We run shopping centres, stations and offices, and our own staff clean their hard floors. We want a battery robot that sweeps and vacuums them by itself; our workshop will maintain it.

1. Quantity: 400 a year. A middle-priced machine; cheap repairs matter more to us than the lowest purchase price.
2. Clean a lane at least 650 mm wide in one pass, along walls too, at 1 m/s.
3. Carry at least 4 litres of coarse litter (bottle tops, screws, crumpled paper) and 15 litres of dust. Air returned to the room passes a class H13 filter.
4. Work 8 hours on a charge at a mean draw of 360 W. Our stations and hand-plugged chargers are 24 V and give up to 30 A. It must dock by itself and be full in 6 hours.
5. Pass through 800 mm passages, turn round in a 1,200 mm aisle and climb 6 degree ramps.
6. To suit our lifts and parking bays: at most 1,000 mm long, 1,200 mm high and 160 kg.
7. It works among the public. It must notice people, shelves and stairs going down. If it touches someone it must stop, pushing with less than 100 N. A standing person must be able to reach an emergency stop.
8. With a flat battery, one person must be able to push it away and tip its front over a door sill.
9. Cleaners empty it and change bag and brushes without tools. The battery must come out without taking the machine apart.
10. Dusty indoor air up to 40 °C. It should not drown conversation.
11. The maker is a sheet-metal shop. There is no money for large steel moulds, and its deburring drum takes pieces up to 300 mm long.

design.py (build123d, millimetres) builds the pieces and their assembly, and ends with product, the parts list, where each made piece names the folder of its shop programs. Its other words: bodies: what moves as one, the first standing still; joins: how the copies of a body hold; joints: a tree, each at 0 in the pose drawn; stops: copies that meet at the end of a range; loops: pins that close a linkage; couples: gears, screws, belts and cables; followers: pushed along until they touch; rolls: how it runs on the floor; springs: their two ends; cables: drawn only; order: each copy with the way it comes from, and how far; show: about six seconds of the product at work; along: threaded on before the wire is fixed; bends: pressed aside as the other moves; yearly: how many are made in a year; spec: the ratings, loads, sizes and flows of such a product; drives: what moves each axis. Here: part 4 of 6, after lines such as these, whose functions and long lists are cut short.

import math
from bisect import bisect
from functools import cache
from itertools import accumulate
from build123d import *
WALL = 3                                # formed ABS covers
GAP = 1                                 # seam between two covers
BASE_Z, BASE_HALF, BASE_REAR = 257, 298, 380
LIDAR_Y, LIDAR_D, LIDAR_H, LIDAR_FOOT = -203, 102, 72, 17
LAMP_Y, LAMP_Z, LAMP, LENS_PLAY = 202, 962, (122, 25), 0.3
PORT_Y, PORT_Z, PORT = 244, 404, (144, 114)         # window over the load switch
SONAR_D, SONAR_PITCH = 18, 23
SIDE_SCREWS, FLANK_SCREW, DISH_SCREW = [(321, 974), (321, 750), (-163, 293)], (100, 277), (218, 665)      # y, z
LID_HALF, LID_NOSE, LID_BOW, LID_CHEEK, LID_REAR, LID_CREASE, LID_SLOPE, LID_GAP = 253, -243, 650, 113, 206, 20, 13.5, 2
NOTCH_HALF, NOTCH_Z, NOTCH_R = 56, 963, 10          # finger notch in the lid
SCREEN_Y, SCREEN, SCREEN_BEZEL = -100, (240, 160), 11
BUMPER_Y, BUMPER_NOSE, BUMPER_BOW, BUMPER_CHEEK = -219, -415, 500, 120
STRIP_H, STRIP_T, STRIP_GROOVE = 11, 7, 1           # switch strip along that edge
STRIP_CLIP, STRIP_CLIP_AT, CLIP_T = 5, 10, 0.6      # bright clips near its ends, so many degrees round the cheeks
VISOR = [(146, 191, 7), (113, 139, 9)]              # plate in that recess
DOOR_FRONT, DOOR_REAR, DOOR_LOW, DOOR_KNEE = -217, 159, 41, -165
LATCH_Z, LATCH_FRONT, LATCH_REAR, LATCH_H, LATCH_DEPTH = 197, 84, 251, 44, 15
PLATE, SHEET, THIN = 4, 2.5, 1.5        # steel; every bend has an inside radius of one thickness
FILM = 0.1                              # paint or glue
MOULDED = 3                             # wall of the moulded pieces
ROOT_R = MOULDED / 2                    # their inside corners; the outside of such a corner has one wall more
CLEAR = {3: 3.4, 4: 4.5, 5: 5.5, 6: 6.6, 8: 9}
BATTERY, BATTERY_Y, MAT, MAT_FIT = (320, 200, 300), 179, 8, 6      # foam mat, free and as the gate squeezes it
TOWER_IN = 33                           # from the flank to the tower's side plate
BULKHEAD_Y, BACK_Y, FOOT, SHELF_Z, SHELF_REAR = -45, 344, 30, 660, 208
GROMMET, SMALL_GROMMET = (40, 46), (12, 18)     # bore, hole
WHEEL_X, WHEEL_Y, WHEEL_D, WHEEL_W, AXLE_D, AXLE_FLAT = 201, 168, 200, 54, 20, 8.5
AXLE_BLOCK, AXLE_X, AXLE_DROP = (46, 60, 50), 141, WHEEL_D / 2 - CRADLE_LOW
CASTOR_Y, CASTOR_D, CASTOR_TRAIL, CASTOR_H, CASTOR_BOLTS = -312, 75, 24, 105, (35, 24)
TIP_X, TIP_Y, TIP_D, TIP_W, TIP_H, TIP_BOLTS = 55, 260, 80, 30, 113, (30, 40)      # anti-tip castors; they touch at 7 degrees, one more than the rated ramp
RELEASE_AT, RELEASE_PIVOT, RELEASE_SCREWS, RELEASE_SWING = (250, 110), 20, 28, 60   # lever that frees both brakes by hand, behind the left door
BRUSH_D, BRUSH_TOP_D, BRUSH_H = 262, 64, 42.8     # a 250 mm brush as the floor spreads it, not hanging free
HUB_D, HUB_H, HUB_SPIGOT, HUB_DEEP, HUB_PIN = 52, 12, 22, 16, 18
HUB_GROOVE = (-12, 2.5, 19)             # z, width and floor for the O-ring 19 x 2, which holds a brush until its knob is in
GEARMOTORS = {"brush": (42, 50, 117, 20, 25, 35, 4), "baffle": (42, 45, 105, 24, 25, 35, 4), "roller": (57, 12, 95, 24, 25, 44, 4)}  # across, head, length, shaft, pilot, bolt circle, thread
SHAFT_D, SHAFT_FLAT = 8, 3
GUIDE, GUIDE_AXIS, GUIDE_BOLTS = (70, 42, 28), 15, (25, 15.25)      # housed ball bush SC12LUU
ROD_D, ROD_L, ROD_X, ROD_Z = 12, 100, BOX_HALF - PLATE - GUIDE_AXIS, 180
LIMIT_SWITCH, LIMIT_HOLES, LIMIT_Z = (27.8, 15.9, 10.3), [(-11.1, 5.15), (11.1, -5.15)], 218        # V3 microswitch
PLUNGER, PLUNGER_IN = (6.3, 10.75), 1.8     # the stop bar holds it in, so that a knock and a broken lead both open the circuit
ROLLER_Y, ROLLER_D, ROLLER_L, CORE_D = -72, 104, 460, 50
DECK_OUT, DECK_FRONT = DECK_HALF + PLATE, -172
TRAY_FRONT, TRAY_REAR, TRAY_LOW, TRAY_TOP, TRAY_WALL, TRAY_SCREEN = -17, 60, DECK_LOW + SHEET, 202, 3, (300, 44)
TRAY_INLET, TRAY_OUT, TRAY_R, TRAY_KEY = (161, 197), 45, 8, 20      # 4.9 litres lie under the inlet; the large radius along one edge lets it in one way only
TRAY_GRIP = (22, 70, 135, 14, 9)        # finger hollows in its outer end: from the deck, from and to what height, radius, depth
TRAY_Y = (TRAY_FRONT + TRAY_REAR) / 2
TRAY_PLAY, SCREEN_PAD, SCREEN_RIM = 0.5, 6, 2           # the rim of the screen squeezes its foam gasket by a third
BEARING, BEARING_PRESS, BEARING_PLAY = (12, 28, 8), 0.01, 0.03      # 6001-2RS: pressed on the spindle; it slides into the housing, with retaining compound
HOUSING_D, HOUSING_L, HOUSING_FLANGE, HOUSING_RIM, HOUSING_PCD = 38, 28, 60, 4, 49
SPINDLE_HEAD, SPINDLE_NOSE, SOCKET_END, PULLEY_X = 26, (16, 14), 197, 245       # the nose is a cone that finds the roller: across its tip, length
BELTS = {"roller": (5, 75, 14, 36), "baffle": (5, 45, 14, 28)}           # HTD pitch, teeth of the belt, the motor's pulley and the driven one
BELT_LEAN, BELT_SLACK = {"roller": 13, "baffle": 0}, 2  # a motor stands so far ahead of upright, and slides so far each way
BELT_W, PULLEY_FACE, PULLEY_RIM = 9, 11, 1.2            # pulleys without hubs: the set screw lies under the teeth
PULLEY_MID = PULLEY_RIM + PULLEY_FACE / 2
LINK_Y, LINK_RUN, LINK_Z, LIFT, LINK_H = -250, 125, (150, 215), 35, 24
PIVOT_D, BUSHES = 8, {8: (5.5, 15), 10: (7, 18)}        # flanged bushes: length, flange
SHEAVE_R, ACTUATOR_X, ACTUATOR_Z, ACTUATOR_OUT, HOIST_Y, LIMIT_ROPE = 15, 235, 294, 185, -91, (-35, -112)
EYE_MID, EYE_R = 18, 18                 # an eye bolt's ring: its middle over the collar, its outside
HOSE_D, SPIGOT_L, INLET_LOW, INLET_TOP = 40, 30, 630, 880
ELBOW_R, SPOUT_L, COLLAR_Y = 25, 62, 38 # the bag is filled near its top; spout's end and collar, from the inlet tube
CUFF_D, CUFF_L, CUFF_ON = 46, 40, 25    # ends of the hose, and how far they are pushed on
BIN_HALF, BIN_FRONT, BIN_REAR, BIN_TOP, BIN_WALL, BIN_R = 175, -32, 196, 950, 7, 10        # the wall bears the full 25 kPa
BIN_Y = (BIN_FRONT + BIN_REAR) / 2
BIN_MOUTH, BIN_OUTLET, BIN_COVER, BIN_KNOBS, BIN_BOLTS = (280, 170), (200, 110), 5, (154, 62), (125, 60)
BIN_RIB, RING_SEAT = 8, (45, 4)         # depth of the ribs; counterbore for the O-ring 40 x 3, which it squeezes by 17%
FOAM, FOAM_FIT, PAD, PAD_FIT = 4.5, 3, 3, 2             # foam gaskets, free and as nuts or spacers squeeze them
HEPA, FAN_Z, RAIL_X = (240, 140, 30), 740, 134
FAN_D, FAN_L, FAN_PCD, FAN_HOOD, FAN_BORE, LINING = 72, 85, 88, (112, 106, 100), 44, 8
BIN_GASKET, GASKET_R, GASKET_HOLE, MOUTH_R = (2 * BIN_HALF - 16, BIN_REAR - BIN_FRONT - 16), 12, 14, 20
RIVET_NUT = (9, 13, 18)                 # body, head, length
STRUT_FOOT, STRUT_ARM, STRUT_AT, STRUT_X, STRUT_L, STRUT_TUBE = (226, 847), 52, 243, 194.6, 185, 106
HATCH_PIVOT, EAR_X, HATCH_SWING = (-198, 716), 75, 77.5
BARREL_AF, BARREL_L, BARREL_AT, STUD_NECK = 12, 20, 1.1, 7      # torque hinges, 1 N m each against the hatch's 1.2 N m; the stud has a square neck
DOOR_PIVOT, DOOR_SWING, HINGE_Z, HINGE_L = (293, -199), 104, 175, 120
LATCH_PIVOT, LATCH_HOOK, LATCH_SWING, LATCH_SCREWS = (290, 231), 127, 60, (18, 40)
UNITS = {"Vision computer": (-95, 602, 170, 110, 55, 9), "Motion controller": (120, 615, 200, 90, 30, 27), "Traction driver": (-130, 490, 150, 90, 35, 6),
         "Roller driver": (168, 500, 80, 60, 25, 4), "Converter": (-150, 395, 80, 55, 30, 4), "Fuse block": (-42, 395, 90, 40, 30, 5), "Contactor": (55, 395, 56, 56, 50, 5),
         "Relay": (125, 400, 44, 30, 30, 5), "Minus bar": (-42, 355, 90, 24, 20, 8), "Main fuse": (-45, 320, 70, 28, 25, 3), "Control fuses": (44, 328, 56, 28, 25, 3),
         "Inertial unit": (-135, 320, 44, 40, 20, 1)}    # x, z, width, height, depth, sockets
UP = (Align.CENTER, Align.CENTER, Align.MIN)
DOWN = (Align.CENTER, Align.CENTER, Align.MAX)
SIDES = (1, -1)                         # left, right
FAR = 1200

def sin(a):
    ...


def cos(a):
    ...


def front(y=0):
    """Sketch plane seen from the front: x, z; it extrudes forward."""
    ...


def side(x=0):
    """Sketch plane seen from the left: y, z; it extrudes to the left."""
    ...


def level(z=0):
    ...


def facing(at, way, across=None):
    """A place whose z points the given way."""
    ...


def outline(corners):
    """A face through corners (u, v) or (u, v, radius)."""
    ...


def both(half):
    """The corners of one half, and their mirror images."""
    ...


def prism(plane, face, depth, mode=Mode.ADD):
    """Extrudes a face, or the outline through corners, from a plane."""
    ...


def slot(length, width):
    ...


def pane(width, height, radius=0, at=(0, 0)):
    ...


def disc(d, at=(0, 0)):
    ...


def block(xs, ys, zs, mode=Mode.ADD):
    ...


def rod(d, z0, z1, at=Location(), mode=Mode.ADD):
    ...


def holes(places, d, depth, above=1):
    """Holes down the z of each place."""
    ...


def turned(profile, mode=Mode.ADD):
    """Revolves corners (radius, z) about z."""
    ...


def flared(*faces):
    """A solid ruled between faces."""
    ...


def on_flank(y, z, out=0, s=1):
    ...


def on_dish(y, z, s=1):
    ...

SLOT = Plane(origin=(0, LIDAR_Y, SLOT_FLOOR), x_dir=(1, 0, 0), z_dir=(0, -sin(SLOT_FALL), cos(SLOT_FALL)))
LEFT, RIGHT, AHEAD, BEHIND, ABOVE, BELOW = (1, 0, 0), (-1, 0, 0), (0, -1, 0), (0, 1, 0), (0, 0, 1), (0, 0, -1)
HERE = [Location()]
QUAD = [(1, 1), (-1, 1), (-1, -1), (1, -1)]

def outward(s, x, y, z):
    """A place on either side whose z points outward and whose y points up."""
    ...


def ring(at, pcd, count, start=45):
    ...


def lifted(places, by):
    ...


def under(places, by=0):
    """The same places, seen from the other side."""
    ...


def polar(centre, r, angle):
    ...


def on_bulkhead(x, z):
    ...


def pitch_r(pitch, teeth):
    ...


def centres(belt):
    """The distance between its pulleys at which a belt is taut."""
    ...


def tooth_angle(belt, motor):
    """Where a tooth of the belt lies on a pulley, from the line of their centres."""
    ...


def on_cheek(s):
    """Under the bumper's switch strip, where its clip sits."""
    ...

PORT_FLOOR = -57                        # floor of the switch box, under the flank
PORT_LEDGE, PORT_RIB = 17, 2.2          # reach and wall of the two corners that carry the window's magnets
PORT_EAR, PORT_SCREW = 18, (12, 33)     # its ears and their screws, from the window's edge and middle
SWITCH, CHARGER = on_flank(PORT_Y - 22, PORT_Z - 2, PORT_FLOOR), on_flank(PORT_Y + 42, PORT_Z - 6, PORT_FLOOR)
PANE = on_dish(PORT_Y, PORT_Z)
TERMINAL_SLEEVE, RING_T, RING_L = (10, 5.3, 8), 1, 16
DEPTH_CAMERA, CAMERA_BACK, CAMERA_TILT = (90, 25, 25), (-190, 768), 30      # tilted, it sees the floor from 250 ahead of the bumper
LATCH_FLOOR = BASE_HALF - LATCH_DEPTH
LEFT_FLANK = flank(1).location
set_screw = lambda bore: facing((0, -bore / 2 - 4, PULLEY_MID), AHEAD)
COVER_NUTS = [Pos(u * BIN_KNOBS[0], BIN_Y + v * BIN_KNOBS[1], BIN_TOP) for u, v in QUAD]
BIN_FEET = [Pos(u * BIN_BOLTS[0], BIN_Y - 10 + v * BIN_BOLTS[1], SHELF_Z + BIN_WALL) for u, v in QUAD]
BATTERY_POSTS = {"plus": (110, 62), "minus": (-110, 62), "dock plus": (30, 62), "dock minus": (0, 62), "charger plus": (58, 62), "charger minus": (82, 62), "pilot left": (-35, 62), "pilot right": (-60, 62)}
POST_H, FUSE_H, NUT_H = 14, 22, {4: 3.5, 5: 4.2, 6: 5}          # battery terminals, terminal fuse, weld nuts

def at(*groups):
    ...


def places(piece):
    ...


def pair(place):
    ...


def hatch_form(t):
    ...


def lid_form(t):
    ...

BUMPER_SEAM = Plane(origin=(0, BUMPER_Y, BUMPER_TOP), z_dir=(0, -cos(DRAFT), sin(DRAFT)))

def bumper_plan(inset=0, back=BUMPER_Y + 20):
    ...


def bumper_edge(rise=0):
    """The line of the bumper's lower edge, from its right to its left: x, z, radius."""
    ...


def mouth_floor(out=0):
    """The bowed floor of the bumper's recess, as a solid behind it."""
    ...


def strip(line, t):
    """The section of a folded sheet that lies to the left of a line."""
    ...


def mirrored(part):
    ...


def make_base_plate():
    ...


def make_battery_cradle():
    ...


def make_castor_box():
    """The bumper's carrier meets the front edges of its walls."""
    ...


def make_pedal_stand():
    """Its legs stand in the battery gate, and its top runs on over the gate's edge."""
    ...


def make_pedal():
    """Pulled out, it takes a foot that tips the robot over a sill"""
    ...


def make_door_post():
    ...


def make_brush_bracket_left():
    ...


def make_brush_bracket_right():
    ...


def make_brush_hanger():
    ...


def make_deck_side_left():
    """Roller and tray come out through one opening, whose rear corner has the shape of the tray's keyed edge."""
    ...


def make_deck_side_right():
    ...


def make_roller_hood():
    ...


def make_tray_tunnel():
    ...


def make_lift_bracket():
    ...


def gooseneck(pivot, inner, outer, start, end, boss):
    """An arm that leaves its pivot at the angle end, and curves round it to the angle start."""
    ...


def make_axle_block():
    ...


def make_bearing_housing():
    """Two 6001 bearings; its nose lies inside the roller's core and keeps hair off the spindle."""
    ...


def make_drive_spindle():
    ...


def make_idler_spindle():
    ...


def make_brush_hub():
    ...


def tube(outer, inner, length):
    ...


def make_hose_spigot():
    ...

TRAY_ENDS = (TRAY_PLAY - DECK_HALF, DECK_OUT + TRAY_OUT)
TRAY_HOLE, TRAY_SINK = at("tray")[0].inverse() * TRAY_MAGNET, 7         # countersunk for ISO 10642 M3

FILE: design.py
@cache
def tray_form(t):
    y, top, r = (TRAY_REAR - TRAY_FRONT) / 2, TRAY_TOP - TRAY_LOW, TRAY_R - t
    x, z0, z1, hollow, depth = TRAY_GRIP
    with BuildPart() as form:
        prism(side(TRAY_ENDS[0] + t), [(t - y, t, r), (y - t, t, TRAY_KEY - t), (y - t, top - t, r), (t - y, top - t, r)], TRAY_ENDS[1] - TRAY_ENDS[0] - 2 * t)
        fillet([e for end in (0, -1) for e in form.faces().sort_by(Axis.X)[end].edges()], r - 1)
        for v in SIDES:
            with BuildPart(mode=Mode.SUBTRACT) as finger:
                rod(2 * (hollow + t), z0 - hollow - t, z1 + hollow + t, Pos(DECK_OUT + x, v * (y + hollow - depth), -TRAY_LOW) * Rot(0, 0, 90 * v))
                fillet(finger.edges().filter_by(GeomType.CIRCLE), hollow + t - 2)
    return form.part


def tray_inlet():
    return pane(ROLLER_L - 20, TRAY_INLET[1] - TRAY_INLET[0], 8, (0, sum(TRAY_INLET) / 2 - TRAY_LOW))


def tray_outlet():
    return pane(*TRAY_SCREEN, 6)


def make_waste_tray():
    with BuildPart() as tray:
        add(tray_form(0))
        add(tray_form(TRAY_WALL), mode=Mode.SUBTRACT)
        prism(front(0), tray_inlet(), 50, Mode.SUBTRACT)
        prism(level(TRAY_TOP - TRAY_LOW), tray_outlet(), -10, Mode.SUBTRACT)
        holes([TRAY_HOLE], CLEAR[3], TRAY_WALL + 1)
        add(TRAY_HOLE * flared(disc(TRAY_SINK), Pos(0, 0, (CLEAR[3] - TRAY_SINK) / 2) * disc(CLEAR[3])), mode=Mode.SUBTRACT)
    return tray.part


@cache
def bin_form(t):
    with BuildPart() as form:
        block((t - BIN_HALF, BIN_HALF - t), (BIN_FRONT - BIN_Y + t, BIN_REAR - BIN_Y - t), (t, BIN_TOP - SHELF_Z - t))
        fillet(form.edges(), BIN_R - t)
        for x in (-90, 0, 90):                  # ribs against the suction
            rod(50 + 2 * t, 0, FAR, Pos(x, BIN_FRONT - BIN_Y - 25 + BIN_RIB), Mode.SUBTRACT)
        for s in SIDES:
            rod(50 + 2 * t, 0, FAR, Pos(s * (BIN_HALF + 25 - BIN_RIB), 0), Mode.SUBTRACT)
    return form.part


BIN = Pos(0, -BIN_Y, -SHELF_Z)
BIN_HOLES = [([BIN * p for p in under(BIN_FEET, BIN_WALL)], CLEAR[6]), ([BIN * p for p in COVER_NUTS], RIVET_NUT[0]), ([BIN * p for p in lifted(at("rail screws"), -PLATE - PAD_FIT)], CLEAR[4])]


def bin_inlet(d=HOSE_D + 1):
    return disc(d, (0, TRAY_Y - BIN_Y))


def bin_mouth():
    return pane(*BIN_MOUTH, MOUTH_R)


def bin_outlet():
    return pane(*BIN_OUTLET, GASKET_R, (0, FAN_Z - SHELF_Z))


def make_dust_container():
    with BuildPart() as box:
        add(bin_form(0))
        add(bin_form(BIN_WALL), mode=Mode.SUBTRACT)
        prism(level(BIN_TOP - SHELF_Z), bin_mouth(), -10, Mode.SUBTRACT)
        prism(level(), bin_inlet(), 10, Mode.SUBTRACT)
        prism(level(), bin_inlet(RING_SEAT[0]), RING_SEAT[1], Mode.SUBTRACT)
        prism(front(BIN_REAR - BIN_Y), bin_outlet(), 10, Mode.SUBTRACT)
        for points, d in BIN_HOLES:
            holes(points, d, BIN_WALL + 1)
    return box.part


# ================================================================ printed pieces
@cache
def make_hatch_hinge_left():
    boss = side(EAR_X + BARREL_AT)
    with BuildPart() as hinge:
        block((EAR_X - 12, EAR_X + 22), (-250, -218), (638, 676))
        prism(boss, gooseneck(HATCH_PIVOT, 42, 58, 234, 326, 8), 9.6)
        prism(boss, disc(BARREL_AF + 9, HATCH_PIVOT), BARREL_L)
        add(hatch_form(WALL), mode=Mode.INTERSECT)
        prism(boss, [polar(HATCH_PIVOT, (BARREL_AF / 2 + FILM) / cos(30), 60 * k) for k in range(6)], BARREL_L, Mode.SUBTRACT)
    return hinge.part


def make_hatch_hinge_right():
    return mirrored(make_hatch_hinge_left())


def make_lid_grip():
    with BuildPart() as grip:
        block((-NOTCH_HALF - 10, NOTCH_HALF + 10), (LID_NOSE - 10, LID_NOSE + 19), (NOTCH_Z - 22, NOTCH_Z + 9))
        add(lid_form(WALL), mode=Mode.INTERSECT)
        prism(front(LID_NOSE + 16), pane(2 * NOTCH_HALF, 100, NOTCH_R, (0, NOTCH_Z - 50)), 50, Mode.SUBTRACT)
    return grip.part


def make_dish_spacer():
    with BuildPart() as spacer:
        rod(14, -WALL, -TOWER_IN)
        rod(CLEAR[5], 0, -TOWER_IN - 1, mode=Mode.SUBTRACT)
        split(bisect_by=Plane(on_dish(*DISH_SCREW).inverse() * on_flank(*DISH_SCREW, -TOWER_IN)))
    return spacer.part


# ================================================================ moulded pieces
def bumper_plate_blank():
    with BuildPart() as plate:
        prism(front(BUMPER_Y), both(VISOR), 250)
        add(mouth_floor(MOULDED), mode=Mode.INTERSECT)
        add(mouth_floor(), mode=Mode.SUBTRACT)
    return plate.part


def make_bumper_plate():
    with BuildPart() as plate:
        add(bumper_plate_blank())
        holes(at("visor screws"), CLEAR[4], 5)
    return plate.part


POCKET_DRAFT, POCKET_PARTING, BOSS_R = 1, -THIN - MOULDED, 1
POCKET_END = Plane(origin=(0, 0, 0), z_dir=(cos(POCKET_DRAFT), 0, sin(POCKET_DRAFT)))
DOOR_POCKET, SKIRT_POCKET = DOOR_REAR - GAP / 2 - LATCH_FRONT, LATCH_REAR - DOOR_REAR - GAP / 2


def pocket_recess(length, t=0):
    recess = flared(Pos(0, 0, -LATCH_DEPTH - t) * pane(2 * length - 22 + 1.1 * t, LATCH_H - 12 + 1.5 * t, 3 + t), pane(2 * length - 3.6 + 2.3 * t, LATCH_H - 3.6 + 2.1 * t, 4 + t))
    return recess.fillet(ROOT_R + t, recess.edges().group_by(Axis.Z)[0])

def latch_pocket(length, screws, d, boss=0):
    """Half of the recess for a latch; it is open at x = 0, where it meets the other half."""
    with BuildPart() as pocket:
        add(pocket_recess(length, MOULDED))
        split(bisect_by=level(-THIN), keep=Keep.BOTTOM)
        prism(level(-THIN), pane(2 * length + 16, LATCH_H + 16, 8), -MOULDED)
        fillet(pocket.faces().filter_by(Plane.XY).sort_by(Axis.Z)[1].inner_wires()[0].edges(), ROOT_R)
        prism(level(), pane(2 * length - 0.6, LATCH_H - 0.6, 4.7), -THIN)
        add(pocket_recess(length), mode=Mode.SUBTRACT)
        for x in screws * bool(boss):
            add(Pos(x, 0, -LATCH_DEPTH - MOULDED) * flared(disc(7.5), Pos(0, 0, -boss) * disc(7.2)))
            fillet(pocket.edges().filter_by(lambda e: e.is_closed).sort_by_distance((x, 0, -LATCH_DEPTH - MOULDED))[0], BOSS_R)
        split(bisect_by=POCKET_END)
        for x in screws:
            add(Pos(x, 0, -LATCH_DEPTH) * flared(disc(d + boss / 50), Pos(0, 0, -MOULDED - boss) * disc(d - boss / 50)), mode=Mode.SUBTRACT)
    return pocket.part


def make_door_pocket():
    return latch_pocket(DOOR_POCKET, [LATCH_FRONT + DOOR_POCKET - p.position.Y for p in at("keeper screws")[:2]], 2.8, 5.5)


def make_skirt_pocket():
    return latch_pocket(SKIRT_POCKET, [p.position.Y - LATCH_REAR + SKIRT_POCKET for p in at("latch screws")[:2]], CLEAR[4])


PORT_CENTRE = on_flank(PORT_Y, PORT_Z)


def box_section(z, grow):
    return PORT_CENTRE * Pos(0, 0, z) * pane(PORT[0] + 2 * grow, PORT[1] + 2 * grow, 4 + grow)


def box_stepped(z, grow):
    """Two corners step in, and carry the window's magnets."""
    (w, h), (x, y) = (size / 2 + grow for size in PORT), (size / 2 - PORT_LEDGE + grow for size in PORT)
    corners = [(w, -h, 4 + grow), (w, y, 2), (x, y, 7 - grow), (x, h, 2)]
    return PORT_CENTRE * Pos(0, 0, z) * outline([(u * a, u * b, r) for u in SIDES for a, b, r in corners])


def box_outside():
    outside = flared(box_section(PORT_FLOOR - MOULDED, 3.6), box_section(-TOWER_IN, 4), box_section(0, 3.6))
    return outside.fillet(ROOT_R + MOULDED, outside.edges().group_by(Axis.Z)[0])


def box_inside():
    inside = flared(box_stepped(PORT_FLOOR, 0.8), box_stepped(0, 1.6))
    return inside.fillet(ROOT_R, inside.edges().group_by(Axis.Z)[0])


def box_hollow(u):
    """A stepped corner is cored from behind, within the box's wall."""
    def core(z, grow):
        near, far = grow, PORT_RIB - PORT_LEDGE + 2 - grow
        corners = [(near, near, 4 + grow), (far, near, 2), (far, far, 3 + grow), (near, far, 2)]
        return PORT_CENTRE * Pos(0, 0, z) * outline([(u * (PORT[0] / 2 + x), u * (PORT[1] / 2 + y), r) for x, y, r in corners])
    hollow = flared(core(PORT_FLOOR - MOULDED, 1.3), core(0, 0.5)).split(Plane(PANE * Pos(0, 0, -9 - MOULDED + 1)), Keep.BOTTOM)
    return hollow.fillet(ROOT_R, hollow.faces().sort_by(Axis.Z)[-1].edges())


def make_switch_box():
    ear = PORT[1] - 30
    with BuildPart() as box:
        add(box_outside())
        prism(Plane(PORT_CENTRE * Pos(0, 0, -TOWER_IN)), pane(PORT[0] + 2 * PORT_EAR, ear, 6), MOULDED)
        fillet([e for e in box.edges().filter_by(Axis.Y) if abs(e.length - ear) < FILM], ROOT_R)
        add([box_inside(), *map(box_hollow, SIDES)], mode=Mode.SUBTRACT)
        split(bisect_by=Plane(PANE * Pos(0, 0, -6)), keep=Keep.BOTTOM)
        holes([LEFT_FLANK.inverse() * p * Pos(0, 0, 3) for p in at("box magnets")], 8.3, 3)
        holes([LEFT_FLANK.inverse() * p for p in at("box screws")] + [SWITCH * Pos(u * 28, v * 28, 0) for u, v in QUAD], CLEAR[4], MOULDED)
        holes([SWITCH], 50, MOULDED)
        holes([CHARGER], 22.5, MOULDED)
    return box.part

# ================================================================ bought parts
BUTTON_HEADS = {3: (5.7, 1.65, 2), 4: (7.6, 2.2, 2.5), 5: (9.5, 2.75, 3), 6: (10.5, 3.3, 4), 8: (14, 4.4, 5)}     # ISO 7380: head, its height, key
SHOULDER_SCREWS, NECK = {6: (5, 9.5, 10, 4.5, 3), 8: (6, 11, 13, 5.5, 4)}, 2.6         # ISO 7379: thread, its length, head, its height, key


def hexagon(across, z0, z1, mode=Mode.ADD):
    with BuildSketch(level(z0), mode=Mode.PRIVATE) as section:
        RegularPolygon(across / 2, 6, major_radius=False)
    extrude(level(z0).location * section.sketch_local, amount=z1 - z0, dir=ABOVE, mode=mode)


def lathed(profile):
    with BuildPart() as piece:
        turned(profile)
    return piece.part


@cache
def make_screw(d, length):
    head, high, key = BUTTON_HEADS[d]
    with BuildPart() as screw:
        turned([(0, -length), (0.39 * d, -length), (d / 2, 0.12 * d - length), (d / 2, 0), (head / 2, 0), (head / 2, 0.45 * high, 0.5 * high), (0.66 * key, high), (0, high)])
        hexagon(key, 0.4 * high, high, Mode.SUBTRACT)
    return screw.part


@cache
def make_set_screw(d, length):
    with BuildPart() as screw:
        turned([(0, -length), (d / 2 - 0.6, -length), (d / 2, 0.6 - length), (d / 2, 0), (0, 0)])
        hexagon(d / 2, -0.39 * length, 0, Mode.SUBTRACT)
    return screw.part


@cache
def make_tapping_screw():
    with BuildPart() as screw:
        turned([(0, -9.5), (0.35, -9.5), (1.75, -6.7), (1.75, 0), (3.3, 0), (3.3, 1.7), (2.25, 2.9), (0, 2.9)])
        for turn in (0, 90):
            prism(level(1.4), Rot(0, 0, turn) * pane(3.6, 0.9), 2, Mode.SUBTRACT)
    return screw.part


@cache
def make_shoulder_screw(d, length):
    """ISO 7379; z = 0 is the shoulder that seats."""
    size, tail, head, high, key = SHOULDER_SCREWS[d]
    r, top = size / 2, length + 0.2
    with BuildPart() as screw:
        turned([(0, -tail), (r - 0.6, -tail), (r, 0.6 - tail), (r, -NECK), (0.76 * r, -NECK), (0.76 * r, 0), (d / 2 - 0.02, 0), (d / 2 - 0.02, top),
                (head / 2, top), (head / 2, top + high - 0.5), (head / 2 - 0.5, top + high), (0, top + high)])
        hexagon(key, top + 0.4 * high, top + high, Mode.SUBTRACT)
    return screw.part


def make_countersunk_screw():
    with BuildPart() as screw:
        turned([(0, -12), (1.2, -12), (1.5, -11.7), (1.5, -1.86), (3.36, 0), (0, 0)])
        hexagon(2, -1.1, 0, Mode.SUBTRACT)
    return screw.part


@cache
def make_weld_stud():
    return lathed([(0, 0), (2.75, 0), (2.75, 1), (2, 1), (2, 9.5), (1.55, 10), (0, 10)])


@cache
def make_weld_nut(d):
    with BuildPart() as nut:
        Box(*[{4: 7, 5: 9, 6: 10}[d]] * 2, NUT_H[d], align=UP)
        rod(d, 0, NUT_H[d], mode=Mode.SUBTRACT)
    return nut.part


@cache
def make_nut(d, across, high):
    with BuildPart() as nut:
        hexagon(across, 0, high)
        rod(d, 0, high, mode=Mode.SUBTRACT)
    return nut.part


@cache
def make_standoff(d, length):
    with BuildPart() as post:
        hexagon({3: 5.5, 4: 7, 5: 8}[d], 0, length)
        rod(d, -min(2 * d, 8), 0)
        rod(d, length - min(length - 2, 2 * d), length, mode=Mode.SUBTRACT)
    return post.part


@cache
def make_dowel(length):
    return lathed([(0, 0), (2, 0), (2.5, 0.5), (2.5, length - 0.5), (2, length), (0, length)])


@cache
def make_bush(d):
    """Flanged polymer bush; z = 0 is under its flange."""
    length, flange = BUSHES[d]
    return lathed([(d / 2 + 0.03, 1), (flange / 2, 1), (flange / 2, 0), (d / 2 + 1, 0), (d / 2 + 1, 1.3 - length), (d / 2 + 0.7, 1 - length), (d / 2 + 0.03, 1 - length)])


@cache
def make_grommet(t, size):
    r, hole = size[0] / 2, size[1] / 2
    return lathed([(r, -2, 1), (hole + 2, -2), (hole + 2, 0), (hole, 0), (hole, t), (hole + 2, t), (hole + 2, t + 2), (r, t + 2, 1)])


def make_wheel_lead_grommet():
    r, hole = SMALL_GROMMET[0] / 2, SMALL_GROMMET[1] / 2
    return lathed([(r, -2, 1), (hole - 0.5, -2), (hole + 0.2, 0), (hole + 0.2, PLATE), (hole + 2, PLATE), (hole + 2, PLATE + 2), (r, PLATE + 2, 1)])


@cache
def make_magnet(d):
    return lathed([(0, 0), (d / 2, 0), (d / 2, 3), (0, 3)])


@cache
def make_ring(outer, inner, length):
    return tube(outer, inner, length)


def make_hose_cuff():
    return tube(CUFF_D, HOSE_D - 0.4, CUFF_L)


def make_hose_clip():
    """Drawn up, so that it squeezes the cuff."""
    with BuildPart() as clip:
        rod(CUFF_D + 0.8, 0, 9)
        rod(9, -11, 11, facing((CUFF_D / 2 + 4.4, 0, 4.5), BEHIND))
        rod(CUFF_D - 0.6, 0, 9, mode=Mode.SUBTRACT)
    return clip.part


def make_o_ring(bore, cord):
    with BuildPart() as seal:
        Torus((bore + cord) / 2, cord / 2)
    return seal.part


def make_rivet_nut():
    """Its head is the spacer that sets the gasket's squeeze. Drawn before it is set"""
    body, head, length = RIVET_NUT
    return lathed([(3, FOAM_FIT), (head / 2, FOAM_FIT), (head / 2, 0), (body / 2, 0), (body / 2, 1 - length), (body / 2 - 1, -length), (0, -length), (0, 3 - length), (3, 3 - length)])


def make_ring_terminal():
    with BuildPart() as terminal:
        rod(9.5, 0, RING_T)
        block((0, 8.5), (-2.4, 2.4), (0, RING_T))
        rod(5.6, 7.5, RING_L, facing((0, 0, 2.8), LEFT))
        rod(3.6, 7.5, RING_L, facing((0, 0, 2.8), LEFT), Mode.SUBTRACT)
        rod(5.3, 0, RING_T, mode=Mode.SUBTRACT)
    return terminal.part


def make_guide_rod():
    r = ROD_D / 2
    with BuildPart() as piece:
        turned([(0, 0), (r - 0.5, 0), (r, 0.5), (r, ROD_L - 0.5), (r - 0.5, ROD_L), (0, ROD_L)])
        holes([Pos(0, 0, ROD_L), *under(HERE)], 6, 18)
    return piece.part


def make_guide_block():
    """z = 0 is its seat, and the rod runs along x."""
    length, width, high = GUIDE
    with BuildPart() as piece:
        prism(side(-length / 2), both([(width / 2, 0), (width / 2, high - 4), (9.5, high - 4), (7.5, high)]), length)
        holes([outward(1, length / 2, 0, GUIDE_AXIS)], ROD_D + 0.04, length)
        holes(under([Pos(u * GUIDE_BOLTS[0], v * GUIDE_BOLTS[1], 0) for u, v in QUAD]), 5, 12)
    return piece.part


def make_bumper_switch_body():
    length, high, thick = LIMIT_SWITCH
    with BuildPart() as body:
        prism(level(-thick / 2), pane(length, high, 1), thick)
        block((-9.25, -8.75), (-high / 2 - 8, 0), (-2.4, 2.4))
        for y in (4.5, -1.5):
            block((0, length / 2 + 8), (y - 0.25, y + 0.25), (-2.4, 2.4))
        holes([Pos(*p, thick / 2) for p in LIMIT_HOLES], 3.1, thick)
        holes([facing((PLUNGER[0], high / 2, 0), BEHIND)], 3.4, 6)
    return body.part


def make_bumper_switch_plunger():
    return lathed([(0, -6), (1.6, -6), (1.6, 0, 1), (0, 0)])


def make_torque_hinge_stud():
    with BuildPart() as stud:
        turned([(0, -13), (2.4, -13), (3, -12.4), (3, 0), (6, 0), (6, 1), (3, 1), (3, BARREL_L), (0, BARREL_L)])
        prism(level(), pane(STUD_NECK, STUD_NECK), 0.2 - SHEET)
    return stud.part


def make_torque_hinge_barrel():
    with BuildPart() as barrel:
        hexagon(BARREL_AF, 0, BARREL_L)
        rod(6.04, 0, BARREL_L, mode=Mode.SUBTRACT)
    return barrel.part


def make_lid_pad():
    return lathed([(0, 0), (5, 0), (4.2, -2), (0, -2)])


def make_circlip():
    with BuildPart() as clip:
        prism(level(), disc(15.6, (0, 0.4)), 1)
        prism(level(), pane(7, 5, 1.5, (0, -7)), 1)
        prism(level(), disc(BEARING[0] - 0.5), 1, Mode.SUBTRACT)
        prism(level(), pane(1, 8, 0, (0, -7)), 1, Mode.SUBTRACT)
    return clip.part


@cache
def make_star_knob(stud, neck=10):
    """32 across, with an M6 stud."""
    with BuildPart() as knob:
        turned([(0, -stud), (2.4, -stud), (3, 0.6 - stud), (3, 0), (6, 0), (6, neck), (16, neck), (16, neck + 8, 2), (8, neck + 11), (0, neck + 11)])
        holes(ring(Pos(0, 0, neck + 11), 36, 7), 9.6, 12)
    return knob.part


@cache
def make_rope_eye():
    with BuildPart() as eye:
        turned([(0, -13), (2.4, -13), (3, -12.4), (3, 0), (10, 0), (10, 2.7), (3, 6), (0, 6)])
        with Locations(Pos(0, 0, EYE_MID) * Rot(0, 90, 0)):
            Torus(EYE_R - 3.9, 3.9)
    return eye.part


def make_eye_screw():
    with BuildPart() as eye:
        turned([(0, -40), (2.4, -40), (3, -39.4), (3, 4), (0, 4)])
        with Locations(Pos(0, 0, 10) * Rot(0, 90, 0)):
            Torus(7.5, 2.5)
        hexagon(3, -40, -36, Mode.SUBTRACT)
    return eye.part


@cache
def make_hub_motor_stator():
    """The axle with its flat, the windings and the brake; z = 0 is the middle of the wheel."""
    inner = AXLE_X - AXLE_BLOCK[0] / 2 - WHEEL_X
    seat = inner + AXLE_BLOCK[0]
    with BuildPart() as stator:
        turned([(0, inner), (AXLE_D / 2 - 1, inner), (AXLE_D / 2 - 0.02, inner + 1), (AXLE_D / 2 - 0.02, seat), (12.5, seat), (12.5, -16), (66, -16), (66, 14), (12.5, 14), (12.5, 22), (0, 22)])
        block((-AXLE_D, AXLE_D), (-AXLE_D, -AXLE_FLAT), (inner, seat - 3), Mode.SUBTRACT)
    return stator.part


@cache
def make_hub_motor_rotor():
    w = WHEEL_W / 2
    return lathed([(12.55, 1 - w), (30, 1 - w), (34, 3 - w), (82, 3 - w), (82, w - 3), (34, w - 3), (30, w), (0, w), (0, 22.1), (12.55, 22.1), (12.55, 16), (66.6, 16), (66.6, -18), (12.55, -18)])


@cache
def make_tyre():
    return lathed([(82, -WHEEL_W / 2), (WHEEL_D / 2, -WHEEL_W / 2, 13), (WHEEL_D / 2, WHEEL_W / 2, 13), (82, WHEEL_W / 2)])


def make_castor_plate():
    with BuildPart() as plate:
        prism(level(), pane(2 * CASTOR_BOLTS[0] + 20, 2 * CASTOR_BOLTS[1] + 20, 8), -3)
        rod(56, -3, -10)
        rod(14, -10, -19)
        holes([Pos(u * CASTOR_BOLTS[0], v * CASTOR_BOLTS[1], 0) for u, v in QUAD], CLEAR[6], 3)
    return plate.part


def make_castor_fork():
    axle = CASTOR_D / 2 - CASTOR_H
    with BuildPart() as fork:
        rod(56, -10.05, -22)
        prism(side(-2.5), [(-22, -21), (26, -21), (CASTOR_TRAIL + 14, axle - 14, 12), (CASTOR_TRAIL - 14, axle - 14, 12)], 5)
        rod(14.1, -10, -19.1, mode=Mode.SUBTRACT)
        holes([outward(1, 3, CASTOR_TRAIL, axle)], 12.1, 6)
    return fork.part


def make_castor_wheels():
    return lathed([(0, -26), (CASTOR_D / 2, -26, 9), (CASTOR_D / 2, -3, 9), (6, -3), (6, 3), (CASTOR_D / 2, 3, 9), (CASTOR_D / 2, 26, 9), (0, 26)])


def make_anti_tip_bracket():
    axle, x = TIP_D / 2 - TIP_H, TIP_W / 2 + 2
    with BuildPart() as bracket:
        prism(level(), pane(2 * TIP_BOLTS[0] + 25, 2 * TIP_BOLTS[1] + 20, 8), -SHEET)
        for s in SIDES:
            prism(side(s * x), both([(34, -SHEET), (13, axle - 13, 12)]), s * SHEET)
        rod(10, -x - SHEET - 3, x + SHEET + 3, outward(1, 0, 0, axle))
        holes([Pos(u * TIP_BOLTS[0], v * TIP_BOLTS[1], 0) for u, v in QUAD], CLEAR[6], SHEET)
    return bracket.part


def make_anti_tip_wheel():
    w = TIP_W / 2
    return lathed([(5.05, -w - 1.8), (11, -w - 1.8), (11, -w), (TIP_D / 2, -w, 6), (TIP_D / 2, w, 6), (11, w), (11, w + 1.8), (5.05, w + 1.8)])


def make_brake_release_base():
    """z = 0 is its seat; the two cables leave its rear face."""
    with BuildPart() as base:
        prism(level(), pane(34, 2 * RELEASE_SCREWS + 14, 4), -3)
        prism(level(-3), pane(34, 40, 3), -32)
        block((-17, 17), (-4.1, 4.1), (-35, -6), Mode.SUBTRACT)
        rod(6, -5, 5, facing((0, 0, -RELEASE_PIVOT), BEHIND))
        holes([Pos(0, v * RELEASE_SCREWS, 0) for v in SIDES], CLEAR[4], 3)
    return base.part


def make_brake_release_lever():
    """Pulled up, it stands in the way of the door."""
    with BuildPart() as lever:
        prism(front(4), Pos(0, -30) * Rot(0, 0, 90) * slot(78, 18), 8)
        turned([(0, -125), (11, -125, 5), (11, -55, 2), (0, -55)])
        holes([facing((0, 4, 0), BEHIND)], 6.1, 8)
    return lever.part


def make_earthing_strap():
    with BuildPart() as strap:
        prism(side(-21), strip([(0, 0.2 - CASTOR_H), (0, 0), (-27, 0)], 2), 42)
        holes([Pos(u * 12, -18, 0) for u in SIDES], CLEAR[4], 2)
    return strap.part


@cache
def make_motor(which):
    """The face lies at z = 0, and the shaft points up."""
    d, head, length, _, pilot, pcd, thread = GEARMOTORS[which]
    with BuildPart() as motor:
        turned([(SHAFT_D / 2 + 0.02, 2.4), (pilot / 2, 2.4), (pilot / 2, 0), (d / 2, 0), (d / 2, -head), (d / 2 - 0.6, -head), (d / 2 - 0.6, 8 - length), (d / 2, 8 - length), (d / 2, 2 - length, 1), (7, 2 - length), (7, -length),
                (0, -length), (0, -20.05), (SHAFT_D / 2 + 0.02, -20.05)])
        holes(ring(Location(), pcd, 4), thread, 8)
    return motor.part


@cache
def make_motor_shaft(which):
    end = GEARMOTORS[which][3]
    with BuildPart() as shaft:
        turned([(0, -20), (SHAFT_D / 2 - 0.01, -20), (SHAFT_D / 2 - 0.01, end - 0.5), (SHAFT_D / 2 - 0.5, end), (0, end)])
        block((SHAFT_FLAT, SHAFT_D), (-SHAFT_D, SHAFT_D), (4, end), Mode.SUBTRACT)
    return shaft.part


@cache
def make_side_brush():
    """A dense cone of bristles on a moulded hub."""
    r, top = BRUSH_D / 2, BRUSH_TOP_D / 2
    with BuildPart() as brush:
        turned([(3.3, -HUB_DEEP - 0.05), (HUB_SPIGOT / 2 + 0.15, -HUB_DEEP - 0.05), (HUB_SPIGOT / 2 + 0.15, 0), (top - 2, 0), (top, -2), (top + 2, -2), (r, 1 - BRUSH_H), (r, -BRUSH_H), (r - 22, -BRUSH_H), (top, -HUB_DEEP - 3.2), (3.3, -HUB_DEEP - 3.2)])
        holes([Pos(-HUB_PIN, 0, 0)], 5.3, 9)
    return brush.part


def make_roller_brush():
    """Six helical rows of bristles on a core; each end has a chamfered socket, and a slot for the drive pin."""
    head, cup, floor, step, end = SPINDLE_HEAD / 2 + 0.1, HOUSING_D / 2 + 1.5, SOCKET_END - SPINDLE_NOSE[1], SOCKET_END + 13, ROLLER_L / 2
    socket = [(0, floor), (head, floor), (head, step - 1.5), (head + 1.5, step), (cup, step), (cup, end - 3), (cup + 3, end), (0, end)]
    with BuildSketch() as rows:
        Circle(CORE_D / 2)
        with PolarLocations(ROLLER_D / 4 + 5, 6):
            Rectangle(ROLLER_D / 2 - 10.2, 5)
    with BuildPart() as roller:
        add(Solid.extrude_linear_with_rotation(Pos(0, 0, -ROLLER_L / 2) * rows.face(), (0, 0, 0), (0, 0, ROLLER_L), 120))
        for s in SIDES:
            turned([(r, s * z) for r, z in socket], Mode.SUBTRACT)
            block((-2.6, 2.6), (-19, 19), (s * SOCKET_END, s * (SOCKET_END + 14)), Mode.SUBTRACT)
    return roller.part


HTD = {5: (0.57, 2.0, 3.0, 1.2)}        # pitch line over the tips, tooth height and width, back


def belt_point(which, s, out):
    """The point s along a belt from where it leaves the driven pulley at the origin, and out beyond its pitch line."""
    pitch, _, small, large = BELTS[which]
    r1, r2, c = pitch_r(pitch, large), pitch_r(pitch, small), centres(which)
    a = math.asin((r1 - r2) / c)
    run, wrap = c * math.cos(a), r2 * (math.pi - 2 * a)
    if s < run:
        return (r1 + out) * math.sin(a) + s * math.cos(a), (r1 + out) * math.cos(a) - s * math.sin(a)
    if s < run + wrap:
        return polar((c, 0), r2 + out, math.degrees(math.pi / 2 - a - (s - run) / r2))
    if s < 2 * run + wrap:
        s -= run + wrap
        return c + (r2 + out) * math.sin(a) - s * math.cos(a), -(r2 + out) * math.cos(a) - s * math.sin(a)
    return polar((0, 0), r1 + out, math.degrees(a - math.pi / 2 - (s - 2 * run - wrap) / r1))


def make_belt(which):
    pitch, teeth, small, large = BELTS[which]
    land, high, wide, back = HTD[pitch]
    tooth = [(-wide / 2, 0), (-wide / 4, high - 0.2), (wide / 4, high - 0.2), (wide / 2, 0)]
    inside = [belt_point(which, (k + 0.5) * pitch + u, -land - h) for k in range(teeth) for u, h in tooth]
    r1, r2, c = pitch_r(pitch, large) + back, pitch_r(pitch, small) + back, centres(which)
    p, lean = belt_point(which, 0, back), (r1 - r2) / c
    q = (c + r2 * lean, r2 * math.sqrt(1 - lean ** 2))
    rim = Wire([Edge.make_line(p, q), Edge.make_three_point_arc(q, (c + r2, 0), (q[0], -q[1])), Edge.make_line((q[0], -q[1]), (p[0], -p[1])), Edge.make_three_point_arc((p[0], -p[1]), (-r1, 0), p)])
    with BuildPart() as belt:
        prism(level(-BELT_W / 2), Face(rim, [Wire.make_polygon(inside)]), BELT_W)
    return belt.part


def make_pulley(which, motor, bore):
    """Only the motor's pulley has flanges, so that the belt slides on to the other from the side."""
    pitch, _, small, large = BELTS[which]
    land, high, wide, _ = HTD[pitch]
    teeth, start = (small, 0) if motor else (large, tooth_angle(which, False) - BELT_LEAN[which])
    r = pitch_r(pitch, teeth) - land
    groove = [(r, -wide / 2 - 0.2), (r - high, -wide / 4 - 0.1), (r - high, wide / 4 + 0.1), (r, wide / 2 + 0.2)]
    with BuildPart() as pulley:
        prism(level(), [polar((0, 0), radius, start + 360 * k / teeth + math.degrees(u / r)) for k in range(teeth) for radius, u in groove], 2 * PULLEY_MID)
        for z in (0, PULLEY_RIM + PULLEY_FACE) * motor:
            rod(2 * r + 5, z, z + PULLEY_RIM)
        rod(bore + 0.02, 0, 30, mode=Mode.SUBTRACT)
        holes([set_screw(bore)], 4, 6, r)
    return pulley.part


def make_hall_switch():
    with BuildPart() as switch:
        rod(8, -PLATE, 20)
        hexagon(13, 0, 4)
    return switch.part


def make_mesh_screen():
    """Stainless mesh in a frame, whose long sides clip under the tray's rim and whose ends ramp under the gasket."""
    w, h = TRAY_SCREEN
    with BuildPart() as screen:
        add(flared(pane(w + 14, h + 8, 8), Pos(0, 0, SCREEN_RIM) * pane(w + 6, h + 8, 8)))
        prism(level(), pane(w - 0.6, h - 0.6, 6), -12)
        for v in SIDES:
            prism(side(-20), [(v * (h / 2 - 0.5), -TRAY_WALL - 0.1), (v * (h / 2 + 0.5), -TRAY_WALL - 0.1), (v * (h / 2 - 0.5), -TRAY_WALL - 5)], 40)
        prism(level(-11), pane(w - 4, h - 4, 4), 20, Mode.SUBTRACT)
        for k in range(-14, 15):
            prism(level(-12), pane(7, h - 10, 0, (10 * k, 0)), 1, Mode.SUBTRACT)
    return screen.part


def make_tray_clip():
    """It bears on the tray's rounded end, and pushes the tray home."""
    with BuildPart() as clip:
        prism(side(-14), strip([(-0.5, TRAY_OUT + 6), (-4.8, TRAY_OUT - 2), (0, TRAY_OUT - 11), (0, 0), (14, 0)], 0.8), 28)
        holes([Pos(u * 8, 8, 0.8) for u in SIDES], CLEAR[3], 1)
    return clip.part


def make_actuator():
    """z runs from the rear pin along the rod; the motor lies at +x."""
    with BuildPart() as housing:
        prism(front(10), pane(20, 24, 6, (0, 2)), 20)
        prism(level(12), pane(80, 42, 18, (19, 0)), 30)
        rod(33, 42, 140)
        rod(38, 42, 100, Pos(38, 0))
        rod(20.1, 50, 140, mode=Mode.SUBTRACT)
        holes([facing((0, 10, 0), BEHIND)], 6.4, 20)
    return housing.part


def make_actuator_rod():
    with BuildPart() as piece:
        rod(20, 50 + LIFT, ACTUATOR_OUT - 12)
        prism(front(4), pane(16, 22, 6, (0, ACTUATOR_OUT - 3)), 8)
        holes([facing((0, 4, ACTUATOR_OUT), BEHIND)], 6.4, 8)
    return piece.part


def make_battery():
    """It is drawn out by the handle on its rear face, and carried by the grips in its ends."""
    x, y, z = BATTERY[0] / 2, BATTERY[1] / 2, BATTERY[2] - 50
    with BuildPart() as battery:
        prism(level(), pane(*BATTERY[:2], 8), BATTERY[2])
        prism(level(z), strip([(-60, y), (-60, y + 32), (60, y + 32), (60, y)], 8), 14)
        for s in SIDES:
            prism(side(s * x), pane(100, 30, 8, (0, z)), -22 * s, Mode.SUBTRACT)
        for p in BATTERY_POSTS.values():
            rod(18, BATTERY[2], BATTERY[2] + POST_H, Pos(*p))
        holes([Pos(*BATTERY_POSTS["plus"], BATTERY[2] + POST_H)], 8, 12)
    return battery.part


def make_terminal_fuse():
    with BuildPart() as fuse:
        hexagon(21, 0, FUSE_H)
        rod(8, -10, 0)
    return fuse.part


def socket_at(name, k):
    _, _, w, h, d, count = UNITS[name]
    return Pos((k - (count - 1) / 2) * (w - 6) / count, 10 - h / 2, d)


def make_unit(name):
    """A boxed unit with two mounting flanges and a row of keyed sockets; those that run warm have fins."""
    x, z, w, h, d, count = UNITS[name]
    with BuildPart() as unit:
        prism(level(), pane(w + 20, h, 3), 3)
        prism(level(), pane(w, h, 3), d)
        with Locations(*[socket_at(name, k) for k in range(count)]):
            Box(min((w - 6) / count - 2, 16), 11, 8, align=UP)
        if h > 50 and w > 70:
            with Locations(*[(10 * k, 11, d) for k in range(1 - w // 20, w // 20)]):
                Box(5, h - 28, 6, align=DOWN, mode=Mode.SUBTRACT)
        holes([p for p in (on_bulkhead(x, z).inverse() * p for p in at("unit screws")) if abs(p.position.X) < w / 2 + 6 and abs(p.position.Y) < h / 2], CLEAR[4], 3)
    return unit.part


def make_lidar_base():
    with BuildPart() as base:
        turned([(0, 0), (LIDAR_D / 2, 0), (LIDAR_D / 2, LIDAR_FOOT, 2), (0, LIDAR_FOOT)])
        holes([SLOT.location.inverse() * p for p in at("lidar screws")], 5, WALL + SHEET + 15)
    return base.part


def make_lidar_head():
    return lathed([(0, LIDAR_FOOT), (LIDAR_D / 2 - 3, LIDAR_FOOT), (LIDAR_D / 2 - 3, LIDAR_H, 5), (0, LIDAR_H)])


@cache
def make_depth_camera():
    with BuildPart() as camera:
        prism(level(), slot(*DEPTH_CAMERA[:2]), DEPTH_CAMERA[2])
        holes([Pos(x, 0, DEPTH_CAMERA[2]) for x in (-30, -10, 18, 32)], 9, 0.6)
        holes(under([Pos(u * 22.5, 0, 0) for u in SIDES]), 3, 5)
    return camera.part


@cache
def make_eye(d, length):
    """A round sensor that is pushed into its hole from outside."""
    return lathed([(0, -length), (d / 2 - 0.1, -length), (d / 2 - 0.1, 0), (d / 2 + 0.5, 0), (d / 2 + 1, 0.5), (d / 2 + 1, 1), (d / 2 - 1, 1), (d / 4, 2.2, d / 4), (0, 2.2)])


@cache
def make_sonar():
    with BuildPart() as sonar:
        prism(level(-WALL), slot(SONAR_PITCH + SONAR_D + 4, SONAR_D + 4), -10)
        for place in pair(Location()):
            rod(SONAR_D - 0.2, -WALL, 0.4, place)
        holes(pair(Pos(0, 0, 0.4)), 12, 1.5)
    return sonar.part


def make_lamp_board():
    with BuildPart() as lamp:
        prism(level(), slot(LAMP[0] + 12, LAMP[1] + 10), -8)
    return lamp.part


def make_load_switch():
    with BuildPart() as switch:
        prism(level(), pane(72, 72, 8), 22)
        turned([(0, 22), (27, 22), (25, 28), (0, 28)])
        prism(level(28), pane(12, 46, 5), 13)
        for v in SIDES:
            rod(10, -18, 0, Pos(0, v * 14))
        holes([Pos(u * 28, v * 28, 22) for u, v in QUAD], CLEAR[4], 22)
    return switch.part


def panel_part(head, high, deep):
    """A head on an M22 x 1 barrel."""
    turned([(0, -deep), (11, -deep), (11, 0), (head / 2, 0), (head / 2, high, 1), (0, high)])


def make_charging_socket():
    with BuildPart() as socket:
        panel_part(34, 18, 20)
        holes([Pos(0, 0, 18)], 27, 10)
        for u in SIDES:
            rod(5, 8, 16, Pos(u * 6, 0))
        prism(level(8), pane(24, 8, 2, (0, 19)), 14)
    return socket.part


def make_key_switch():
    with BuildPart() as switch:
        panel_part(25, 3.5, 24)
        prism(level(3.5), pane(9, 2), -3, Mode.SUBTRACT)
    return switch.part


def make_mode_button():
    with BuildPart() as button:
        panel_part(25, 3.5, 24)
        holes([Pos(0, 0, 3.5)], 17, 0.6)
    return button.part


STOP_TRAVEL = 3


def make_stop_button_body():
    with BuildPart() as body:
        panel_part(26, 5, 40)
        holes([Pos(0, 0, 5)], 21.1, 10 + STOP_TRAVEL)
    return body.part


def make_stop_button_head():
    return lathed([(0, -5), (10.5, -5), (10.5, 9), (15.5, 9, 1), (15.5, 17, 2), (0, 17)])


def make_touchscreen():
    with BuildPart() as screen:
        prism(level(-0.5), pane(*SCREEN, 4), 0.5 - WALL)
        prism(level(-0.5), pane(SCREEN[0] - 2 * SCREEN_BEZEL, SCREEN[1] - 2 * SCREEN_BEZEL, 1), -0.6, Mode.SUBTRACT)
        prism(level(-WALL), pane(SCREEN[0] + 20, SCREEN[1] + 18, 6), -2)
        prism(level(-WALL), pane(SCREEN[0] - 14, SCREEN[1] - 16, 6), -18)
    return screen.part


def strut_eye(way):
    prism(side(-3), [(-6, -6 * way, 5.5), (6, -6 * way, 5.5), (6, 17 * way), (-6, 17 * way)], 6)
    holes([outward(1, 3, 0, 0)], 6.1, 6)

def make_gas_spring_rod():
    with BuildPart() as piece:
        strut_eye(1)
        rod(5.98, 16, STRUT_L - STRUT_TUBE + 10)
        rod(11, STRUT_L - STRUT_TUBE + 5, STRUT_L - STRUT_TUBE + 10)
    return piece.part


def make_gas_spring_tube():
    with BuildPart() as piece:
        strut_eye(-1)
        rod(15, -16, -STRUT_TUBE)
        rod(11.1, -19, 5 - STRUT_TUBE, mode=Mode.SUBTRACT)
        rod(6.05, -19, -STRUT_TUBE, mode=Mode.SUBTRACT)
    return piece.part


def make_hinge_fixed_leaf():
    with BuildPart() as leaf:
        block((-38, -4.5), (2, 3.5), (-HINGE_L / 2, HINGE_L / 2))
        for v in SIDES:
            block((-5, 0), (2, 3.5), (v * HINGE_L / 4, v * HINGE_L / 2))
            rod(6.9, v * HINGE_L / 4, v * HINGE_L / 2)
        rod(4, -HINGE_L / 2, HINGE_L / 2)
        holes([facing((264 - DOOR_PIVOT[0], 2, v * 40), AHEAD) for v in SIDES], CLEAR[5], 2)
    return leaf.part


def make_hinge_door_leaf():
    with BuildPart() as leaf:
        block((2, 3.5), (4.5, 32), (-HINGE_L / 2, HINGE_L / 2))
        block((2, 3.5), (0, 5), (0.1 - HINGE_L / 4, HINGE_L / 4 - 0.1))
        rod(6.9, 0.1 - HINGE_L / 4, HINGE_L / 4 - 0.1)
        rod(4.1, -HINGE_L / 2, HINGE_L / 2, mode=Mode.SUBTRACT)
    return leaf.part


LATCH_AXIS = LATCH_PIVOT[0] - LATCH_FLOOR


def make_latch_base():
    with BuildPart() as base:
        prism(level(), pane(58, 27, 2, (-21, 0)), SHEET)
        for v in SIDES:
            prism(front(v * 12.5 + 1), [(-46, 1), (7, 1), (7, 13, 4), (-8, 13, 4), (-46, 8)], 2)
        rod(4, -13, 13, facing((0, 0, LATCH_AXIS), BEHIND))
        holes([Pos(-x, 0, SHEET) for x in LATCH_SCREWS], 4, SHEET)
    return base.part


def make_latch_lever():
    hook = LATCH_HOOK - LATCH_PIVOT[1]
    with BuildPart() as lever:
        prism(front(11.2), [(4.5, 3, 3), (4.5, 15, 3), (-40, 15), (-62, 18.5, 90), (hook - 4, 10, 2), (hook - 4, 3), (hook, 3), (hook, 8.6), (-62, 16, 90), (-40, 12.5), (-8, 11), (-4.5, 3, 3)], 22.4)
        rod(4.1, -13, 13, facing((0, 0, LATCH_AXIS), BEHIND), Mode.SUBTRACT)
    return lever.part


def make_latch_keeper():
    with BuildPart() as keeper:
        prism(front(9), [(0, 0), (27, 0), (27, 2), (4, 2), (4, 8), (0, 8)], 18)
        holes([Pos(x, 0, 2) for x in (11, 21)], 3.8, 2)
    return keeper.part


def make_bumper_switch_strip():
    middle = STRIP_H / 2
    with BuildPart() as edge:
        prism(level(0), bumper_plan(0, BUMPER_Y), BASE_Z)
        prism(level(0), bumper_plan(STRIP_T), BASE_Z, Mode.SUBTRACT)
        prism(front(BUMPER_Y), bumper_edge(0) + bumper_edge(STRIP_H)[::-1], FAR / 4, Mode.INTERSECT)
        split(bisect_by=BUMPER_SEAM)
        with BuildPart(mode=Mode.SUBTRACT):     # groove from clip to clip
            prism(front(on_cheek(1).position.Y - STRIP_CLIP), bumper_edge(middle - STRIP_GROOVE / 2) + bumper_edge(middle + STRIP_GROOVE / 2)[::-1], FAR / 4)
            prism(level(0), bumper_plan(STRIP_GROOVE), BASE_Z, Mode.SUBTRACT)
    return edge.part


@cache
def make_edge_clip(width, grip, outer, inner):
    """y = 0 is the edge that it is pushed on, z = 0 the outer face of that; its inner jaw springs."""
    jaw, t = FILM - grip, CLIP_T
    with BuildPart() as clip:
        prism(side(-width / 2), [(inner, jaw), (0, -grip), (0, 0), (outer, 0), (outer, t), (-t, t, t), (-t, -grip - t, t), (inner, jaw - t)], width)
    return clip.part


def make_inlet_elbow():
    """z = 0 is the end of the inlet tube; a flap in the spout shuts when the fan stops."""
    bore, spout = HOSE_D - 2 * THIN - 1, facing((0, 0, ELBOW_R), BEHIND)
    with BuildPart() as elbow:
        revolve(disc(HOSE_D) - disc(bore), Axis((0, ELBOW_R, 0), RIGHT), 90)
        turned([(bore / 2, 0), (HOSE_D / 2 - 0.1, 0), (HOSE_D / 2 - 0.1, -CUFF_ON), (CUFF_D / 2, -CUFF_ON), (CUFF_D / 2, 3), (bore / 2 + 1, 3)])
        prism(Plane(spout).offset(ELBOW_R), disc(HOSE_D) - disc(bore), SPOUT_L - ELBOW_R)
    return elbow.part


def make_dust_bag():
    """The origin lies at the height of its collar."""
    low, collar = SHELF_Z + BIN_WALL + 6 - INLET_TOP - ELBOW_R, facing((0, COLLAR_Y, 0), BEHIND)
    with BuildPart() as bag:
        for t, mode in ((0, Mode.ADD), (1.5, Mode.SUBTRACT)):
            plan = both([(34 + t, COLLAR_Y + t, 6 + t), (34 + t, t - 22, 10 - t), (130 - t, t - 22, 10 - t), (130 - t, 104 - t, 10 - t)])
            prism(level(low + t), plan, 33 - low - 2 * t, mode)
        rod(54, -2, 3, collar)
        rod(HOSE_D - 1, -2, 3, collar, Mode.SUBTRACT)
    return bag.part


def make_hepa_filter():
    """It slides down behind two rails, which squeeze its own gasket; that is drawn as part of its frame"""
    with BuildPart() as pack:
        Box(*HEPA, align=UP)
        chamfer(pack.edges().filter_by(Axis.X).group_by(Axis.Z)[0], BIN_R - BIN_WALL)
        with Locations(*[(12 * k, 0, HEPA[2]) for k in range(-8, 9)]):
            Box(5, HEPA[1] - 20, HEPA[2] - 5, align=DOWN, mode=Mode.SUBTRACT)
    return pack.part


def make_suction_fan():
    with BuildPart() as fan:
        turned([(20, 0), (FAN_PCD / 2 + 6, 0), (FAN_PCD / 2 + 6, 4), (FAN_D / 2, 4), (FAN_D / 2, 40, 4), (27, 46), (27, FAN_L, 3), (0, FAN_L), (0, 20), (20, 20)])
        holes(ring(Pos(0, 0, 4), FAN_PCD, 4), CLEAR[4], 4)
        holes(ring(Pos(0, 0, 46), 63, 12), 6, 14)
    return fan.part


if __name__ == "__main__":
    assembly = Compound(children=[
        *[p * make_base_plate() for p in places("Base plate")],  # Base plate
        *[p * make_battery_cradle() for p in places("Battery cradle")],  # Battery cradle
        *[p * make_castor_box() for p in places("Castor box")],  # Castor box
        *[p * make_pedal_stand() for p in places("Pedal stand")],  # Pedal stand
        *[p * make_door_post() for p in places("Door post")],  # Door post
        *[p * make_grommet(PLATE, GROMMET) for p in places("Large grommet")],  # Large grommet
        *[p * make_wheel_lead_grommet() for p in places("Wheel lead grommet")],  # Wheel lead grommet
        *[p * make_axle_block() for p in places("Axle block")],  # Axle block
        *[p * make_screw(8, 20) for p in places("Screw M8x20")],  # Screw M8x20
        *[p * make_hub_motor_stator() for p in places("Hub motor stator")],  # Hub motor stator
        *[p * make_hub_motor_rotor() for p in places("Hub motor rotor")],  # Hub motor rotor
        *[p * make_tyre() for p in places("Tyre")],  # Tyre
        *[p * make_set_screw(8, 16) for p in places("Set screw M8x16")],  # Set screw M8x16
        *[p * make_castor_plate() for p in places("Castor plate")],  # Castor plate
        *[p * make_castor_fork() for p in places("Castor fork")],  # Castor fork
        *[p * make_castor_wheels() for p in places("Castor wheels")],  # Castor wheels
        *[p * make_screw(6, 16) for p in places("Screw M6x16")],  # Screw M6x16
        *[p * make_earthing_strap() for p in places("Earthing strap")],  # Earthing strap
        *[p * make_screw(4, 6) for p in places("Screw M4x6")],  # Screw M4x6
        *[p * make_eye(12, 16) for p in places("Cliff sensor")],  # Cliff sensor
        *[p * make_anti_tip_bracket() for p in places("Anti-tip bracket")],  # Anti-tip bracket
        *[p * make_anti_tip_wheel() for p in places("Anti-tip wheel")],  # Anti-tip wheel
        *[p * make_brake_release_base() for p in places("Brake release base")],  # Brake release base
        *[p * make_brake_release_lever() for p in places("Brake release lever")],  # Brake release lever
        *[p * make_pedal() for p in places("Pedal")],  # Pedal
        *[p * make_shoulder_screw(8, 10) for p in places("Shoulder screw 8x10")],  # Shoulder screw 8x10
        *[p * make_ring(16, 8.4, 1.6) for p in places("Washer M8")],  # Washer M8
        *[p * make_ring(14, 8.2, 0.6) for p in places("Wave washer 8x14")],  # Wave washer 8x14
        *[p * make_brush_bracket_left() for p in places("Brush bracket left")],  # Brush bracket left
        *[p * make_brush_bracket_right() for p in places("Brush bracket right")],  # Brush bracket right
        *[p * make_brush_hanger() for p in places("Brush hanger")],  # Brush hanger
        *[p * make_screw(4, 8) for p in places("Screw M4x8")],  # Screw M4x8
        *[p * make_motor("brush") for p in places("Brush motor")],  # Brush motor
        *[p * make_motor_shaft("brush") for p in places("Brush motor shaft")],  # Brush motor shaft
        *[p * make_screw(4, 10) for p in places("Screw M4x10")],  # Screw M4x10
        *[p * make_brush_hub() for p in places("Brush hub")],  # Brush hub
        *[p * make_o_ring(HUB_GROOVE[2], 2) for p in places("Hub O-ring")],  # Hub O-ring
        *[p * make_dowel(16) for p in places("Dowel 5x16")],  # Dowel 5x16
        *[p * make_set_screw(5, 12) for p in places("Set screw M5x12")],  # Set screw M5x12
        *[p * make_side_brush() for p in places("Side brush")],  # Side brush
        *[p * make_star_knob(12, 1) for p in places("Brush knob")],  # Brush knob
        *[p * make_deck_side_left() for p in places("Deck side left")],  # Deck side left
        *[p * make_deck_side_right() for p in places("Deck side right")],  # Deck side right
        *[p * make_roller_hood() for p in places("Roller hood")],  # Roller hood
        *[p * make_tray_tunnel() for p in places("Tray tunnel")],  # Tray tunnel
        *[p * make_lift_bracket() for p in places("Lift bracket")],  # Lift bracket
        *[p * make_hose_spigot() for p in places("Hose spigot")],  # Hose spigot
        *[p * make_rope_eye() for p in places("Rope eye")],  # Rope eye
        *[p * make_eye_screw() for p in places("Eye screw")],  # Eye screw
        *[p * make_nut(6, 10, 5.2) for p in places("Nut M6")],  # Nut M6
        *[p * make_nut(6, 10, 7) for p in places("Lock nut M6")],  # Lock nut M6
        *[p * make_hose_cuff() for p in places("Hose cuff")],  # Hose cuff
        *[p * make_hose_clip() for p in places("Hose clip")],  # Hose clip
        *[p * make_bearing_housing() for p in places("Bearing housing")],  # Bearing housing
        *[p * make_ring(BEARING[1], 17.2, BEARING[2]) for p in places("Bearing outer ring")],  # Bearing outer ring
        *[p * make_ring(17.1, BEARING[0], BEARING[2]) for p in places("Bearing inner ring")],  # Bearing inner ring
        *[p * make_drive_spindle() for p in places("Drive spindle")],  # Drive spindle
        *[p * make_idler_spindle() for p in places("Idler spindle")],  # Idler spindle
        *[p * make_ring(16, 12.2, HOUSING_L - 2 * BEARING[2]) for p in places("Bearing spacer")],  # Bearing spacer
        *[p * make_circlip() for p in places("Circlip")],  # Circlip
